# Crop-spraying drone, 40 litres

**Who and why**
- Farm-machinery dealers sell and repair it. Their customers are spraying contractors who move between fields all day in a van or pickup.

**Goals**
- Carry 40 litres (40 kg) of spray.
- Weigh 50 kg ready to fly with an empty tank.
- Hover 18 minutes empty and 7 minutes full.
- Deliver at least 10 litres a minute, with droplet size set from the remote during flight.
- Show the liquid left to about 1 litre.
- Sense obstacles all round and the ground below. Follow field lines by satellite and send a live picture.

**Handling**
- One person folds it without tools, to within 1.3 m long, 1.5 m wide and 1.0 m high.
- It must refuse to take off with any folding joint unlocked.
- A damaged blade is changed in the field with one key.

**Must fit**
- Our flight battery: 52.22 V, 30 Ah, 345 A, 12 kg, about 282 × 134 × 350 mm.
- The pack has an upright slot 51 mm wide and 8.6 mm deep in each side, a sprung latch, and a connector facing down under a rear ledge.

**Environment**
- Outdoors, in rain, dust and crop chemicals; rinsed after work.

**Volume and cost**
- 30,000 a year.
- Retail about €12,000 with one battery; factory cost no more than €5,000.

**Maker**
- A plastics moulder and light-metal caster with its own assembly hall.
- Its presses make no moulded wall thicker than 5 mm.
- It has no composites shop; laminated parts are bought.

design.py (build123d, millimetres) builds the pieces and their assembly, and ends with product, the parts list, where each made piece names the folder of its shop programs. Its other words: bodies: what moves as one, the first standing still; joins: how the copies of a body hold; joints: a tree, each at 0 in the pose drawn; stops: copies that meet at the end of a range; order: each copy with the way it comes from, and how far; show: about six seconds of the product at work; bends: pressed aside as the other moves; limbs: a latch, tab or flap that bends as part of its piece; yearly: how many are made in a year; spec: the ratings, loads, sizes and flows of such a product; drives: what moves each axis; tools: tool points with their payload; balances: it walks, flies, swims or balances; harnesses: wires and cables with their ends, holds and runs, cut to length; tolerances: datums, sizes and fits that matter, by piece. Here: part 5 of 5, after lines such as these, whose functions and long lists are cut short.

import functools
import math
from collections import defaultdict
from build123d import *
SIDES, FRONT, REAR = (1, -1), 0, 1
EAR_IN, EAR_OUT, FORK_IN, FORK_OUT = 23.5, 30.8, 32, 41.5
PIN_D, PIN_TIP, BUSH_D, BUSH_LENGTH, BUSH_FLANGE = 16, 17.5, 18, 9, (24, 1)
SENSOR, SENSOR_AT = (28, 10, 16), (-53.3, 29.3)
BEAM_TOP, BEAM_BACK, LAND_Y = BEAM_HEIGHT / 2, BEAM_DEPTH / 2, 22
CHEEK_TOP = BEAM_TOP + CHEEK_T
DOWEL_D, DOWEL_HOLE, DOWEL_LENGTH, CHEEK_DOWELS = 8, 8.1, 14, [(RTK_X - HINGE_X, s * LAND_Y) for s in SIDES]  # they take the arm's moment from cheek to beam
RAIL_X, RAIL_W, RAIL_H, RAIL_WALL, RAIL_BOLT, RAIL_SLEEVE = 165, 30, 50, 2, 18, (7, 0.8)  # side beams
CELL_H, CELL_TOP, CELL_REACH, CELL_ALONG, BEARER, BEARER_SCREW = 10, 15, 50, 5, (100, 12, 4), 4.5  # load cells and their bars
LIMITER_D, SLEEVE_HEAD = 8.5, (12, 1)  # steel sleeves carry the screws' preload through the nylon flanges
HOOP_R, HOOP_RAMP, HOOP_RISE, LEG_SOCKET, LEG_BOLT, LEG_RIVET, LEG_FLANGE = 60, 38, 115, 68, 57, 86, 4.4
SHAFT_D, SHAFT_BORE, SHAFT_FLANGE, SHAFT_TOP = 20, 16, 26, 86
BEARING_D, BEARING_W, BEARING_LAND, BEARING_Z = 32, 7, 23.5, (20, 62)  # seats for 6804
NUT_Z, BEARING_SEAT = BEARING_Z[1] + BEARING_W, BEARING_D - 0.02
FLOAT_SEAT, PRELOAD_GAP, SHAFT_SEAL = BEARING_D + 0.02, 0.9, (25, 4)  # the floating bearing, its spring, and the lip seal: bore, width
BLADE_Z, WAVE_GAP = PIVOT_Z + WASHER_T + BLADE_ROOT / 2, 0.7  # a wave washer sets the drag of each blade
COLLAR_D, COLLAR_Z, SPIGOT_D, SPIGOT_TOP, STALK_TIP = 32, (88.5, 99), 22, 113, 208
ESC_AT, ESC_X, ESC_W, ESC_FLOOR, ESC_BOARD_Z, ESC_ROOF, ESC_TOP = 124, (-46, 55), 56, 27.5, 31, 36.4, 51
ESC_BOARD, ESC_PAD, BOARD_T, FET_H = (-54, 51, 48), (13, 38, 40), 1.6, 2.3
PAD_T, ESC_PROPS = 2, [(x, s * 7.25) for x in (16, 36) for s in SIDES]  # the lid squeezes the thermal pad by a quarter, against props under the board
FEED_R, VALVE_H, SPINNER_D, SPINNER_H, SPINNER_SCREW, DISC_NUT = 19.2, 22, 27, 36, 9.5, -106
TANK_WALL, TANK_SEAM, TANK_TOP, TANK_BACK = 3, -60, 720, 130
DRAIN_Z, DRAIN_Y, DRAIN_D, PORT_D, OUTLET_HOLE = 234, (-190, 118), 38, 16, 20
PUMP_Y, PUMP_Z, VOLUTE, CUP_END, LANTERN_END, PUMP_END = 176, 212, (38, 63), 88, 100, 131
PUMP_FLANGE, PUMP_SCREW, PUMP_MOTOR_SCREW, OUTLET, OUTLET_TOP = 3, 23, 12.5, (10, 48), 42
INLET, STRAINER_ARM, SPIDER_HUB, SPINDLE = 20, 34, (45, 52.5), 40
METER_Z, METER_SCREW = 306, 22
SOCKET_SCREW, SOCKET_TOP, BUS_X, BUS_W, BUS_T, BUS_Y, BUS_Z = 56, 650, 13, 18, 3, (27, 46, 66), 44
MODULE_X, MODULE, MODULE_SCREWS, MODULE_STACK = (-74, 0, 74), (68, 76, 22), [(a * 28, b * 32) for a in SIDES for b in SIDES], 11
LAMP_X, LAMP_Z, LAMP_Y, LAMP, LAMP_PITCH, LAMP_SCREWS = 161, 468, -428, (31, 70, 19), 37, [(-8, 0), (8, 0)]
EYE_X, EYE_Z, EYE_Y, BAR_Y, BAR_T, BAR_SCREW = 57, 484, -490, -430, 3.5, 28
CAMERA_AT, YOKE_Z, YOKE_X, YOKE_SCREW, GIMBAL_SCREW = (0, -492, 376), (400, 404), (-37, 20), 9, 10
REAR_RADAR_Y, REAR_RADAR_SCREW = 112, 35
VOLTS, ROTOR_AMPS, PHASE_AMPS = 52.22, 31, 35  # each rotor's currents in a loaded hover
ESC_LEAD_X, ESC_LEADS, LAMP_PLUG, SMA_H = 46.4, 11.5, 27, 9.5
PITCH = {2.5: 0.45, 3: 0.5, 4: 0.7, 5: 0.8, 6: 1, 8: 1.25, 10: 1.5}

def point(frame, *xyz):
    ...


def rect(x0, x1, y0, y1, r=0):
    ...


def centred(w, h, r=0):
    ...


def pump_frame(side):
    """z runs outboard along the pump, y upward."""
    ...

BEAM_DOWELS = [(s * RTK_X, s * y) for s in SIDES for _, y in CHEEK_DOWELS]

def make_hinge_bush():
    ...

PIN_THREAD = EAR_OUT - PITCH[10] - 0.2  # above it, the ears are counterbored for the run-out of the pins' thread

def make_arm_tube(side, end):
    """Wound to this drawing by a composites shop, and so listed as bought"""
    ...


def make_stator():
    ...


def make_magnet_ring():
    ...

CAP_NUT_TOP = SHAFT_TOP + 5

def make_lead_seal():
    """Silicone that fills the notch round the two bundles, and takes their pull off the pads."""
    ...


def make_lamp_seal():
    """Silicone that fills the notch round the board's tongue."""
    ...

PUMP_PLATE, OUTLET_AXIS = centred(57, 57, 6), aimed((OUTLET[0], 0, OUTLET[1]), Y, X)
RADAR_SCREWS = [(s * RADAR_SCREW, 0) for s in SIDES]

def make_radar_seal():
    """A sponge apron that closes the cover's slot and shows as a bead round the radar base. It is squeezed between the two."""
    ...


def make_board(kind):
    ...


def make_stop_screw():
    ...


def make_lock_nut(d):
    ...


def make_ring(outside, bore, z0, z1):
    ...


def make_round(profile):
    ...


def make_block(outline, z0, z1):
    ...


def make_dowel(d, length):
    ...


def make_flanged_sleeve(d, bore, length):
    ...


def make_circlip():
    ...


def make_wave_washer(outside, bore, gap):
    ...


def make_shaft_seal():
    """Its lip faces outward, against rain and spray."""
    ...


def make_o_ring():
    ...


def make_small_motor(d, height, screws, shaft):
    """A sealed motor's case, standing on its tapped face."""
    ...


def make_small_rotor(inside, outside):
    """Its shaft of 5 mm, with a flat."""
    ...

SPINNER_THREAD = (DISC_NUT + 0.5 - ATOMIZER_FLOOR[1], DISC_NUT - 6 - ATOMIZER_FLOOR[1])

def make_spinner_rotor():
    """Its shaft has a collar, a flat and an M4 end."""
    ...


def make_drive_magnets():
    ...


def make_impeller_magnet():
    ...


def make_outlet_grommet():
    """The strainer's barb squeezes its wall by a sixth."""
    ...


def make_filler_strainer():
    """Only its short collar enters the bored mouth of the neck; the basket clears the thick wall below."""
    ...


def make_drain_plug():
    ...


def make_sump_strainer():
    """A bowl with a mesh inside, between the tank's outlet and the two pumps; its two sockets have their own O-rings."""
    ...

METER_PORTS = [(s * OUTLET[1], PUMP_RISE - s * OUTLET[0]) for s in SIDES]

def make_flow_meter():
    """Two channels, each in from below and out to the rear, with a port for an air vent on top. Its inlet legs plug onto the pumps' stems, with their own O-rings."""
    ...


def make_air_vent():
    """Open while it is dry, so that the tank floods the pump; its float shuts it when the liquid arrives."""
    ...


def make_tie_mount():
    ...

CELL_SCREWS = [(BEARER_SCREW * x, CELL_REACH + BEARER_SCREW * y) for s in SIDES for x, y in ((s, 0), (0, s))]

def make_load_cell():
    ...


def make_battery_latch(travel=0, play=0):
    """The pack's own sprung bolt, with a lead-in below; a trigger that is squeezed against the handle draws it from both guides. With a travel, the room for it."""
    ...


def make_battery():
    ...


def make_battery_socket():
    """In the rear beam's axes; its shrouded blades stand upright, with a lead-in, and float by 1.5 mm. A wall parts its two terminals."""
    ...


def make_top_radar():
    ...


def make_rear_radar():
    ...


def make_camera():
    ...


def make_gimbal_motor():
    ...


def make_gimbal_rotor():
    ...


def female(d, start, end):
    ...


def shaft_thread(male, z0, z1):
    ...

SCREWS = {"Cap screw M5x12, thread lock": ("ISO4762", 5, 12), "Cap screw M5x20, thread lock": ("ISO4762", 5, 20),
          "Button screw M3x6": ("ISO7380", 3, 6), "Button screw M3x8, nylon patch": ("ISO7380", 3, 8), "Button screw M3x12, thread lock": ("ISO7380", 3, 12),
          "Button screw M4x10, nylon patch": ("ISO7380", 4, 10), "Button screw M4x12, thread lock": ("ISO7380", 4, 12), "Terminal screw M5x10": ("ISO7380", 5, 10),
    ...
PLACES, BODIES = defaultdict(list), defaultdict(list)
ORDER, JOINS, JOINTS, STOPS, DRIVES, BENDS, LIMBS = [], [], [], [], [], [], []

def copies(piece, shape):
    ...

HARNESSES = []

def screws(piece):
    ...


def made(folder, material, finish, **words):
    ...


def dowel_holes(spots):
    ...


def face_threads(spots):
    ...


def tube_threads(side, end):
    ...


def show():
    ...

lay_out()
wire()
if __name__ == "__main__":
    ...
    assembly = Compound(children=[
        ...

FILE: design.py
        *copies("Radio board", make_board("module")),  # Radio board
        *copies("Avionics board", make_board("module")),  # Avionics board
        *copies("Spray board", make_board("module")),  # Spray board
        *copies("Lamp board", make_board("lamp")),  # Lamp board
        *copies("Arm tube front right", make_arm_tube(1, FRONT)),  # Arm tube front right
        *copies("Arm tube front left", make_arm_tube(-1, FRONT)),  # Arm tube front left
        *copies("Arm tube rear right", make_arm_tube(1, REAR)),  # Arm tube rear right
        *copies("Arm tube rear left", make_arm_tube(-1, REAR)),  # Arm tube rear left
        *copies("Stator", make_stator()),  # Stator
        *copies("Magnet ring", make_magnet_ring()),  # Magnet ring
        *copies("Bearing inner ring", make_ring(23.8, SHAFT_D, 0, BEARING_W)),  # Bearing inner ring
        *copies("Bearing outer ring", make_ring(BEARING_D, 24, 0, BEARING_W)),  # Bearing outer ring
        *copies("Circlip", make_circlip()),  # Circlip
        *copies("Bearing wave spring", make_wave_washer(31.6, 26.5, PRELOAD_GAP)),  # Bearing wave spring
        *copies("Shaft seal", make_shaft_seal()),  # Shaft seal
        *copies("Hinge bush", make_hinge_bush()),  # Hinge bush
        *copies("Stop screw M4x8, 10.9, nylon patch", make_stop_screw()),  # Stop screw M4x8, 10.9, nylon patch
        *copies("Wave washer", make_ring(12, 6.4, 0, 0.5)),  # Wave washer
        *copies("Blade wave washer", make_wave_washer(24, 13, WAVE_GAP)),  # Blade wave washer
        *copies("Thermal pad", make_block(rect(*ESC_PAD[:2], -ESC_PAD[2] / 2, ESC_PAD[2] / 2), ESC_BOARD_Z + BOARD_T + FET_H, ESC_BOARD_Z + BOARD_T + FET_H + PAD_T)),  # Thermal pad
        *copies("ESC lead seal", make_lead_seal()),  # ESC lead seal
        *copies("ESC lamp seal", make_lamp_seal()),  # ESC lamp seal
        *copies("Radio antenna", make_round([(0, SPIGOT_TOP - 7), (SHAFT_BORE / 2, SPIGOT_TOP - 7), (SHAFT_BORE / 2, SPIGOT_TOP + 1), (3.5, SPIGOT_TOP + 4), (3.5, STALK_TIP - 8), (0, STALK_TIP - 8)])),  # Radio antenna
        *copies("Atomizer motor", make_small_motor(SPINNER_D, SPINNER_H, [(0, s * SPINNER_SCREW) for s in SIDES], 5)),  # Atomizer motor
        *copies("Atomizer motor rotor", make_spinner_rotor()),  # Atomizer motor rotor
        *copies("Anti-drip valve", make_round([(2.5, -5.5), (3.3, -5.5), (3.85, -2.55), (3.5, -2.55), (3.5, 0), (5, 0), (5, VALVE_H), (2.5, VALVE_H)])),  # Anti-drip valve
        *copies("Pump motor", make_small_motor(46, PUMP_END - LANTERN_END, [(s * PUMP_MOTOR_SCREW, 0) for s in SIDES], 5)),  # Pump motor
        *copies("Pump motor rotor", make_small_rotor(PUMP_END - LANTERN_END, LANTERN_END - CUP_END - 1.5)),  # Pump motor rotor
        *copies("Drive magnet cup", make_drive_magnets()),  # Drive magnet cup
        *copies("Impeller magnet", make_impeller_magnet()),  # Impeller magnet
        *copies("Pump spindle", make_dowel(4, SPINDLE)),  # Pump spindle
        *copies("Camera pivot", make_dowel(4, 16)),  # Camera pivot
        *copies("Cheek dowel", make_dowel(DOWEL_D, DOWEL_LENGTH)),  # Cheek dowel
        *copies("Compression limiter", make_flanged_sleeve(LIMITER_D + 0.06, 5.5, LEG_FLANGE)),  # Compression limiter
        *copies("Sleeve nut", make_flanged_sleeve(RAIL_SLEEVE[0], 5, RAIL_W)),  # Sleeve nut
        *copies("Pump O-ring", make_o_ring()),  # Pump O-ring
        *copies("Thrust washer", make_ring(9, 4.3, 0, 0.8)),  # Thrust washer
        *copies("Outlet grommet", make_outlet_grommet()),  # Outlet grommet
        *copies("Sump strainer", make_sump_strainer()),  # Sump strainer
        *copies("Filler strainer", make_filler_strainer()),  # Filler strainer
        *copies("Breather valve", make_round([(0, 0), (2.8, 0), (2.8, -5), (3.7, -5), (4.4, -3.05), (4, -3.05), (4, 0), (6, 0), (6, 4), (10, 5), (9, 8), (0, 9)])),  # Breather valve
        *copies("Drain plug", make_drain_plug()),  # Drain plug
        *copies("Flow meter", make_flow_meter()),  # Flow meter
        *copies("Air vent", make_air_vent()),  # Air vent
        *copies("Tie mount", make_tie_mount()),  # Tie mount
        *copies("Module vent", make_block(centred(10, 10, 4), 0, 0.3)),  # Module vent
        *copies("Vent membrane", make_block(centred(52, 17, 3), 0, 0.3)),  # Vent membrane
        *copies("Radar seal", make_radar_seal()),  # Radar seal
        *copies("Load cell", make_load_cell()),  # Load cell
        *copies("Battery", make_battery()),  # Battery
        *copies("Battery latch", make_battery_latch()),  # Battery latch
        *copies("Battery socket", make_battery_socket()),  # Battery socket
        *copies("Top radar", make_top_radar()),  # Top radar
        *copies("Rear radar", make_rear_radar()),  # Rear radar
        *copies("RTK antenna", make_round([(0, 0), (17, 0), (17, 5), (14, 6), (14, 48), (0, 48)])),  # RTK antenna
        *copies("RTK grommet", make_round([(4, -1.5), (9, -1.5), (9, 0), (7.15, 0), (7.15, 5), (6.6, 6), (4, 6)])),  # RTK grommet
        *copies("Binocular camera", make_round([(0, -5), (6, -5), (6, BAR_T), (10, BAR_T), (10, 22), (7, 24), (7, BAR_Y - EYE_Y - 1), (5.5, BAR_Y - EYE_Y - 1), (5, BAR_Y - EYE_Y - 2), (0, BAR_Y - EYE_Y - 0.8)])),  # Binocular camera
        *copies("Camera", make_camera()),  # Camera
        *copies("Gimbal motor", make_gimbal_motor()),  # Gimbal motor
        *copies("Gimbal motor rotor", make_gimbal_rotor()),  # Gimbal motor rotor
        *copies("Lamp lens", make_round([(0, 5.3 - LAMP[2]), (2.7, 5.3 - LAMP[2]), (2.7, 2.8 - LAMP[2]), (3.5, 2.8 - LAMP[2]), (10, -1.5), (10, 0), (8.5, 0), (0, 1.6)])),  # Lamp lens
        *copies("SMA jack", make_round([(0, 0), (3.5, 0), (3.5, 1.6), (3.17, 1.6), (3.17, SMA_H), (2.3, SMA_H), (2.3, SMA_H - 1.9), (0, SMA_H - 1.9)])),  # SMA jack
        *copies("Stacking header", make_block(centred(26, 5), 0, MODULE_STACK)),  # Stacking header
        *copies("Arm lock sensor", make_block(centred(*SENSOR[:2], 1), 0, SENSOR[2])),  # Arm lock sensor
        *copies("Lock nut M4", make_lock_nut(4)),  # Lock nut M4
        *copies("Lock nut M5", make_lock_nut(5)),  # Lock nut M5
        *copies("Lock nut M6", make_lock_nut(6)),  # Lock nut M6
        *screws("Cap screw M5x12, thread lock"),  # Cap screw M5x12, thread lock
        *screws("Cap screw M5x20, thread lock"),  # Cap screw M5x20, thread lock
        *screws("Button screw M3x6"),  # Button screw M3x6
        *screws("Button screw M3x8, nylon patch"),  # Button screw M3x8, nylon patch
        *screws("Button screw M3x12, thread lock"),  # Button screw M3x12, thread lock
        *screws("Button screw M4x10, nylon patch"),  # Button screw M4x10, nylon patch
        *screws("Button screw M4x12, thread lock"),  # Button screw M4x12, thread lock
        *screws("Terminal screw M5x10"),  # Terminal screw M5x10
        *screws("Bolt M4x20"),  # Bolt M4x20
        *screws("Bolt M4x35"),  # Bolt M4x35
        *screws("Bolt M5x45"),  # Bolt M5x45
        *screws("Lever bolt M6x45"),  # Lever bolt M6x45
        *screws("Roller bolt M6x80, thread lock"),  # Roller bolt M6x80, thread lock
        *screws("Blade bolt M8x35, thread lock"),  # Blade bolt M8x35, thread lock
        *screws("Tapping screw 2.9x9.5"),  # Tapping screw 2.9x9.5
        *screws("Tapping screw 2.9x13"),  # Tapping screw 2.9x13
        *screws("Tapping screw 4.2x13"),  # Tapping screw 4.2x13
        *screws("Countersunk screw M3x10, thread lock"),  # Countersunk screw M3x10, thread lock
    ])

ANODISED = "#1e1f22 anodised aluminium"
BLACK_METAL, BLACK_PLASTIC, COVER_GREY, DARK_GREY = "#29292b paint", "#28282a plastic", "#b1b5b8 plastic", "#585b5e plastic"
PIECES = {
    "Cross beam": made("cross_beam", "aluminium 6061-T6", ANODISED),
    "Side beam": made("side_beam", "aluminium 6061-T6", ANODISED),
    "Beam sleeve": made("beam_sleeve", "stainless steel 304", "stainless steel"),
    "Guide sleeve": made("guide_sleeve", "stainless steel 304", "stainless steel"),
    "Beam shoe": made("beam_shoe", "aluminium 6061-T6", ANODISED),
    "Upper cheek": made("upper_cheek", "aluminium A380", BLACK_METAL),
    "Lower cheek": made("lower_cheek", "aluminium A380", BLACK_METAL),
    "Hinge pin": made("hinge_pin", "stainless steel 304", "stainless steel", threads=[{**female(10, (0, 0, PIN_TIP), (0, 0, EAR_OUT - PITCH[10])), "male": True}]),
    "Lock roller": made("lock_roller", "stainless steel 420", "blackened steel"),
    "Arm clip": made("arm_clip", "TPU", BLACK_PLASTIC),
    "Battery guide": made("battery_guide", "PA6-GF30", BLACK_PLASTIC),
    "Tank bearer": made("tank_bearer", "aluminium 6061-T6", ANODISED),
    "Side bearer": made("side_bearer", "aluminium 6061-T6", ANODISED),
    "Landing hoop": made("landing_hoop", "aluminium 6061-T6", ANODISED),
    "Leg socket front right": made("leg_socket_front_right", "PA6-GF30", BLACK_PLASTIC),
    "Leg socket front left": made("leg_socket_front_left", "PA6-GF30", BLACK_PLASTIC),
    "Leg socket rear right": made("leg_socket_rear_right", "PA6-GF30", BLACK_PLASTIC),
    "Leg socket rear left": made("leg_socket_rear_left", "PA6-GF30", BLACK_PLASTIC),
    "Brace": made("brace", "aluminium 6061-T6", ANODISED),
    "Brace clamp A": made("brace_clamp_a", "PA6-GF30", BLACK_PLASTIC),
    "Brace clamp B": made("brace_clamp_b", "PA6-GF30", BLACK_PLASTIC),
    "Arm root": made("arm_root", "aluminium A380", BLACK_METAL, threads=[female(10, (0, 0, s * PIN_THREAD), (0, 0, s * PIN_TIP)) for s in SIDES]),
    "Lock lever": made("lock_lever", "alloy steel 42CrMo4", BLACK_METAL),
    "Lever catch": made("lever_catch", "acetal (POM)", BLACK_PLASTIC),
    "Motor mount": made("motor_mount", "aluminium A380", "#c3c6c8 paint"),
    "Pod cover": made("pod_cover", "foam", "#333335 plastic"),
    "Motor base": made("motor_base", "aluminium A380", BLACK_METAL),
    "Motor shaft": made("motor_shaft", "stainless steel 303", "stainless steel", threads=shaft_thread(True, NUT_Z, SHAFT_TOP)),
    "Bearing spacer": made("bearing_spacer", "stainless steel 304", "stainless steel"),
    "Rotor bell": made("rotor_bell", "aluminium A380", BLACK_METAL),
    "Fan disc": made("fan_disc", "PA6-GF30", "#1a1a1b plastic"),
    "Blade clamp": made("blade_clamp", "aluminium A380", BLACK_METAL),
    "Blade sleeve": made("blade_sleeve", "stainless steel 304", "stainless steel"),
    "Blade washer": made("blade_washer", "acetal (POM)", "#e6dcc0 plastic"),
    "Blade core CCW": made("blade_core_ccw", "PA6-GF30", "#47484a plastic"),
    "Blade core CW": made("blade_core_cw", "PA6-GF30", "#47484a plastic"),
    "Propeller blade CCW": made("propeller_blade_ccw", "PA6-GF30", "#47484a plastic"),
    "Propeller blade CW": made("propeller_blade_cw", "PA6-GF30", "#47484a plastic"),
    "Shaft nut": made("shaft_nut", "aluminium 6061-T6", ANODISED, threads=shaft_thread(False, NUT_Z, CAP_NUT_TOP)),
    "Shaft plug": made("shaft_plug", "TPU", BLACK_PLASTIC),
    "Stalk collar": made("stalk_collar", "aluminium 6061-T6", ANODISED, threads=shaft_thread(False, NUT_Z, SHAFT_TOP + 2)),
    "Lance collar": made("lance_collar", "aluminium 6061-T6", ANODISED, threads=shaft_thread(False, NUT_Z, SHAFT_TOP + 2)),
    "Antenna stalk": made("antenna_stalk", "ASA", BLACK_PLASTIC),
    "ESC saddle": made("esc_saddle", "PA6-GF30 V0", "#3c4040 plastic"),
    "ESC case": made("esc_case", "aluminium A380", "#474d4c paint"),
    "ESC gasket": made("esc_gasket", "foam", "black rubber"),
    "Arm light lens": made("arm_light_lens", "PC", "#d9dcdc plastic"),
    "Lance shell A": made("lance_shell_a", "PA6-GF30", BLACK_PLASTIC),
    "Lance shell B": made("lance_shell_b", "PA6-GF30", BLACK_PLASTIC),
    "Atomizer housing": made("atomizer_housing", "PA6-GF30", BLACK_PLASTIC),
    "Atomizer disc": made("atomizer_disc", "acetal (POM)", BLACK_PLASTIC),
    "Tank": made("tank", "HDPE", "#ececec plastic"),
    "Filler cap": made("filler_cap", "PP", "#554f49 plastic"),
    "Cap gasket": made("cap_gasket", "foam", "black rubber"),
    "Tank boss": made("tank_boss", "HDPE", "#ececec plastic"),
    "Tank peg": made("tank_peg", "HDPE", "#ececec plastic"),
    "Pump bracket": made("pump_bracket", "PA6-GF30", BLACK_PLASTIC),
    "Pump strap": made("pump_strap", "PA6-GF30", BLACK_PLASTIC),
    "Pump housing": made("pump_housing", "PP-GF30", BLACK_PLASTIC),
    "Pump cup": made("pump_cup", "PP-GF30", BLACK_PLASTIC),
    "Impeller": made("impeller", "PPS-GF40", BLACK_PLASTIC),
    "Pump lantern": made("pump_lantern", "PA6-GF30", BLACK_PLASTIC),
    "Nose cover": made("nose_cover", "ASA", COVER_GREY),
    "Vent grille": made("vent_grille", "ASA", DARK_GREY),
    "Nose tray": made("nose_tray", "PA6-GF30", BLACK_PLASTIC),
    "Belly cover": made("belly_cover", "ASA", DARK_GREY),
    "Radar base": made("radar_base", "PA6-GF30", DARK_GREY),
    "Radar seal": made("radar_seal", "foam", COVER_GREY),
    "Radome": made("radome", "ASA", "#9a9ea1 plastic"),
    "Lamp housing": made("lamp_housing", "aluminium A380", "#66696b paint"),
    "Binocular bar": made("binocular_bar", "aluminium A380", BLACK_METAL),
    "Camera bracket": made("camera_bracket", "PA6-GF30", DARK_GREY),
    "Camera yoke": made("camera_yoke", "PA6-GF30", DARK_GREY),
    "Tail tray": made("tail_tray", "PA6-GF30 V0", DARK_GREY),
    "Tail cover": made("tail_cover", "ASA", COVER_GREY),
    "Tail seal": made("tail_seal", "foam", "black rubber"),
    "RTK dome": made("rtk_dome", "ASA", COVER_GREY),
    "Bus bar": made("bus_bar", "copper", "#d8641c paint"),
    "Beam grommet front": made("beam_grommet_front", "rubber EPDM", "black rubber"),
    "Beam grommet rear": made("beam_grommet_rear", "rubber EPDM", "black rubber"),
    "Tube grommet front": made("tube_grommet_front", "rubber EPDM", "black rubber"),
    "Tube grommet rear": made("tube_grommet_rear", "rubber EPDM", "black rubber"),
    "Side beam grommet": made("side_beam_grommet", "rubber EPDM", "black rubber"),
    "Tail grommet": made("tail_grommet", "rubber EPDM", "black rubber"),
    "Module case": made("module_case", "aluminium A380", BLACK_METAL),
    "Module gasket": made("module_gasket", "foam", "black rubber"),
    "ESC board": made("esc_board", "FR4", "green"),
    "Nose board": made("nose_board", "FR4", "green"),
    "Power board": made("power_board", "FR4", "green"),
    "Radio board": made("radio_board", "FR4", "green"),
    "Avionics board": made("avionics_board", "FR4", "green"),

    "Spray board": made("spray_board", "FR4", "green"),
    "Lamp board": made("lamp_board", "FR4", "green"),
    "Arm tube front right": dict(bought="roll-wrapped carbon fibre tube 50 x 46, outer glass ply at both ends, cut to length, with M4 inserts", finish="#2e2f31 plastic", material="carbon fibre", grams=345, threads=tube_threads(1, FRONT)),
    "Arm tube front left": dict(bought="roll-wrapped carbon fibre tube 50 x 46, outer glass ply at both ends, cut to length, with M4 inserts", finish="#2e2f31 plastic", material="carbon fibre", grams=345, threads=tube_threads(-1, FRONT)),
    "Arm tube rear right": dict(bought="roll-wrapped carbon fibre tube 50 x 46, outer glass ply at both ends, cut to length, with M4 inserts", finish="#2e2f31 plastic", material="carbon fibre", grams=295, threads=tube_threads(1, REAR)),
    "Arm tube rear left": dict(bought="roll-wrapped carbon fibre tube 50 x 46, outer glass ply at both ends, cut to length, with M4 inserts", finish="#2e2f31 plastic", material="carbon fibre", grams=295, threads=tube_threads(-1, REAR)),
    "Stator": dict(bought="frameless brushless outrunner motor 10033, 48 rpm/V, 52 V 4000 W, sensorless", finish="copper", material="steel", grams=880),
    "Magnet ring": dict(bought="frameless brushless outrunner motor 10033, 48 rpm/V, 52 V 4000 W, sensorless", finish=BLACK_METAL, material="steel", grams=285),
    "Bearing inner ring": dict(bought="BEARING 6804-2RS"),
    "Bearing outer ring": dict(bought="BEARING 6804-2RS"),
    "Circlip": dict(bought="spiral circlip without lugs for a DIN 472 groove, 32 x 1.2, stainless", finish="stainless steel", material="stainless steel", grams=2),
    "Bearing wave spring": dict(bought="wave spring washer for a 32 mm bearing, 26.5 x 31.6 x 0.35, 2.5 high when free, 45 N", finish="steel", material="steel", grams=0.7, flexible=True),
    "Shaft seal": dict(bought="radial shaft seal 25 x 32 x 4", finish="black rubber", material="rubber NBR", grams=2),
    "Hinge bush": dict(bought="flanged plain bush 16 x 18 x 9, flange 24 x 1", finish=BLACK_PLASTIC, material="acetal (POM)", grams=1),
    "Stop screw M4x8, 10.9, nylon patch": dict(bought="ISO4017 M4x8", finish="zinc steel"),
    "Wave washer": dict(bought="DIN137 M6"),
    "Blade wave washer": dict(bought="wave spring washer 13 x 24 x 0.3, 1.3 high when free, stainless", finish="stainless steel", material="stainless steel", grams=0.8, flexible=True),
    "Thermal pad": dict(bought="self-adhesive soft thermal pad 25 x 40 x 2, 6 W/mK", finish="grey rubber", material="silicone", grams=5),
    "ESC lead seal": dict(bought="neutral-cure silicone potting resin", finish="black rubber", material="silicone", grams=2),
    "ESC lamp seal": dict(bought="neutral-cure silicone potting resin", finish="black rubber", material="silicone", grams=0.3),
    "Radio antenna": dict(bought="dipole antenna 2.4 GHz with a push-in foot", finish=BLACK_PLASTIC, material="PC", grams=9),
    "Atomizer motor": dict(bought="sealed brushless motor 2736 with driver and Hall encoder, 52 V 125 W", finish=BLACK_METAL, material="steel", grams=85, threads=face_threads([(0, s * SPINNER_SCREW) for s in SIDES])),
    "Atomizer motor rotor": dict(bought="sealed brushless motor 2736 with driver and Hall encoder, 52 V 125 W", finish="stainless steel", material="stainless steel", grams=9, threads=[{**female(4, *((0, 0, z) for z in SPINNER_THREAD)), "male": True}]),
    "Anti-drip valve": dict(bought="anti-drip check valve 0.3 bar, with barb and crimp sleeve for 8 mm hose", finish=BLACK_PLASTIC, material="PP", grams=5),
    "Pump motor": dict(bought="sealed brushless motor 4631 with driver and Hall encoder, 52 V 120 W", finish=BLACK_METAL, material="aluminium", grams=150, threads=face_threads([(s * PUMP_MOTOR_SCREW, 0) for s in SIDES])),
    "Pump motor rotor": dict(bought="sealed brushless motor 4631 with driver and Hall encoder, 52 V 120 W", finish="stainless steel", material="stainless steel", grams=8),
    "Drive magnet cup": dict(bought="magnetic coupling 0.3 N m", finish="steel", material="steel", grams=70),
    "Impeller magnet": dict(bought="magnetic coupling 0.3 N m", finish=BLACK_PLASTIC, material="ferrite", grams=26),
    "Pump spindle": dict(bought="ISO2338 4x40", finish="stainless steel"),
    "Camera pivot": dict(bought="ISO2338 4x16", finish="stainless steel"),
    "Cheek dowel": dict(bought="ISO2338 8x14", finish="stainless steel"),
    "Compression limiter": dict(bought="flanged compression limiter for M5, knurled, 8.5 x 4.4, stainless", finish="stainless steel", material="stainless steel", grams=1.9),
    "Sleeve nut": dict(bought="low-head sleeve nut M5, 7 x 30, stainless", finish="stainless steel", material="stainless steel", grams=5, threads=[female(5, (0, 0, -RAIL_W), (0, 0, -4))]),
    "Pump O-ring": dict(bought="ORING 48x2", material="rubber FKM"),
    "Thrust washer": dict(bought="ISO7089 M4", finish="stainless steel"),
    "Outlet grommet": dict(bought="top hat grommet 16 x 20", finish="black rubber", material="rubber FKM", grams=2),
    "Sump strainer": dict(bought="suction strainer, 50 mesh, with a 16 mm barb and two O-ring sockets", finish=BLACK_PLASTIC, material="PP", grams=60),
    "Filler strainer": dict(bought="filler strainer basket 86 mm with a rim for a 104 mm neck, stainless mesh", finish="stainless steel", material="stainless steel", grams=40),
    "Breather valve": dict(bought="tank breather valve, push-in 8 mm", finish="#6f675f plastic", material="PP", grams=3),
    "Drain plug": dict(bought="drain plug 16 mm", finish=BLACK_PLASTIC, material="rubber FKM", grams=6),
    "Flow meter": dict(bought="two-channel electromagnetic flow meter with sockets for two pumps, 52 V 1 W, CAN", finish=BLACK_PLASTIC, material="PP", grams=190, threads=[female(8, (x, METER_Z + 16, z), (x, METER_Z + 8, z)) for x, z in METER_PORTS]),
    "Air vent": dict(bought="automatic float air vent M8 with sealing ring", finish=BLACK_PLASTIC, material="PP", grams=3, threads=[{**female(8, (0, 0, 0), (0, 0, -7)), "male": True}]),
    "Tie mount": dict(bought="cable tie mount 19 x 19, self-adhesive", finish=BLACK_PLASTIC, material="PA6", grams=0.8),
    "Module vent": dict(bought="self-adhesive waterproof vent membrane 10 x 10, on a polyester backing", finish="white plastic", material="PET", grams=0.05),
    "Vent membrane": dict(bought="self-adhesive waterproof vent membrane 52 x 17, on a polyester backing", finish=BLACK_PLASTIC, material="PET", grams=0.3),
    "Load cell": dict(bought="bending beam load cell 50 kg", finish="aluminium", material="aluminium", grams=40, threads=[female(3, (x, y, CELL_TOP - BEARER[2]), (x, y, 1)) for x, y in CELL_SCREWS]),
    "Battery": dict(bought="lithium flight battery 14S 52.22 V 30 Ah with BMS protection, CAN, thermistor, fuse, power switch and sprung latch", finish="#3a3c3f plastic", material="PC", grams=11870),
    "Battery latch": dict(bought="lithium flight battery 14S 52.22 V 30 Ah with BMS protection, CAN, thermistor, fuse, power switch and sprung latch", finish=DARK_GREY, material="PC", grams=130),
    "Battery socket": dict(bought="floating blade battery connector 60 V 350 A, with sprung contacts and a data lead", finish=BLACK_PLASTIC, material="PBT", grams=110, threads=[female(5, (s * BUS_X, BUS_Y[0], BUS_Z), (s * BUS_X, BUS_Y[0], BEAM_TOP + 1)) for s in SIDES]),
    "Top radar": dict(bought="omnidirectional phased array radar, 360 by 90 degrees, 1.5 to 50 m, 15 V 12 W", finish=BLACK_PLASTIC, material="PC", grams=230, threads=face_threads(RADAR_SCREWS)),
    "Rear radar": dict(bought="rear and downward phased array radar, 1 to 45 m, 12 V 4 W", finish=DARK_GREY, material="PC", grams=220, threads=[female(4, (s * REAR_RADAR_SCREW, 0, 0), (s * REAR_RADAR_SCREW, 0, -10)) for s in SIDES]),
    "RTK antenna": dict(bought="helical RTK antenna element, self-adhesive", finish=BLACK_PLASTIC, material="PC", grams=18),
    "RTK grommet": dict(bought="top hat grommet 8 x 14", finish="black rubber", material="rubber EPDM", grams=1),
    "Binocular camera": dict(bought="stereo vision camera module with depth processor, video and sync link to its mate, 90 by 106 degrees, 5 V 0.5 W, CAN", finish=BLACK_PLASTIC, material="PC", grams=14),
    "Camera": dict(bought="12 MP camera module with H.264 encoder, 4 Mbit/s over USB, 12 V 2 W", finish="#505356 plastic", material="aluminium", grams=42),
    "Gimbal motor": dict(bought="gimbal motor 4212 with driver, magnetic encoder and a slip ring for the camera, 12 V 3 W", finish="#5a5d60 paint", material="aluminium", grams=32, threads=face_threads([(s * GIMBAL_SCREW, 0) for s in SIDES])),
    "Gimbal motor rotor": dict(bought="gimbal motor 4212 with driver, magnetic encoder and a slip ring for the camera, 12 V 3 W", finish="steel", material="steel", grams=14),
    "Lamp lens": dict(bought="LED collimator lens 20 x 16 mm for a 3535 LED", finish="clear", material="acrylic", grams=2),
    "SMA jack": dict(bought="SMA jack, upright, surface mount", finish="brass", material="brass", grams=2),
    "Stacking header": dict(bought="board-to-board stacking connector pair 2 x 20, 1.27 mm, 11 mm high", finish=BLACK_PLASTIC, material="PBT", grams=3),
    "Arm lock sensor": dict(bought="inductive proximity switch 28 x 10 x 16, range 4 mm, 12 V NPN", finish=BLACK_PLASTIC, material="PBT", grams=8),
    "Lock nut M4": dict(bought="ISO10511 M4", finish="stainless steel"),
    "Lock nut M5": dict(bought="ISO7040 M5", finish="stainless steel"),
    "Lock nut M6": dict(bought="ISO7040 M6", finish="stainless steel"),
    **{name: dict(bought=f"{standard} {'M' * (standard != 'TAPPING')}{d}x{length}", finish="stainless steel") for name, (standard, d, length) in SCREWS.items()},
}

product = {
    "name": "Agricultural spraying drone, folding coaxial octocopter, 40 L",
    "yearly": 30000,
    "pieces": PIECES,
    "bodies": BODIES,
    "joins": JOINS,
    "joints": sorted(JOINTS, key=lambda joint: (joint["on"] != "frame", "blade" in joint["name"])),
    "stops": STOPS,
    "bends": BENDS,
    "limbs": LIMBS,
    "tolerances": {"Cross beam": dowel_holes((x, y, s * (BEAM_TOP - 2)) for x, y in BEAM_DOWELS for s in SIDES),
                   **{cheek: dowel_holes((x, y, CHEEK_TOP - 2) for x, y in CHEEK_DOWELS) for cheek in ("Upper cheek", "Lower cheek")}},
    "drives": DRIVES,
    "tools": [{"on": "Tank-1", "at": (0, TANK_SEAM, 480), "payload_kg": 40}],
    "balances": True,
    "harnesses": HARNESSES,
    "order": ORDER,
    "show": show(),
    # From each pump the liquid goes on through flow meter, hose and anti-drip valve onto the disc
    "spec": {"grams": 50000, "volts": VOLTS, "watts": 5200, "run_hours": 0.3, "use": "aircraft, outdoor, wet", "rpm": 2500,
             "flows": [{"of": "water", "in": (0, DRAIN_Y[1] - 10, DRAIN_Z), "out": point(pump_frame(side) * OUTLET_AXIS, 0, 0, OUTLET_TOP - 3), "bore": 5} for side in SIDES]},
}
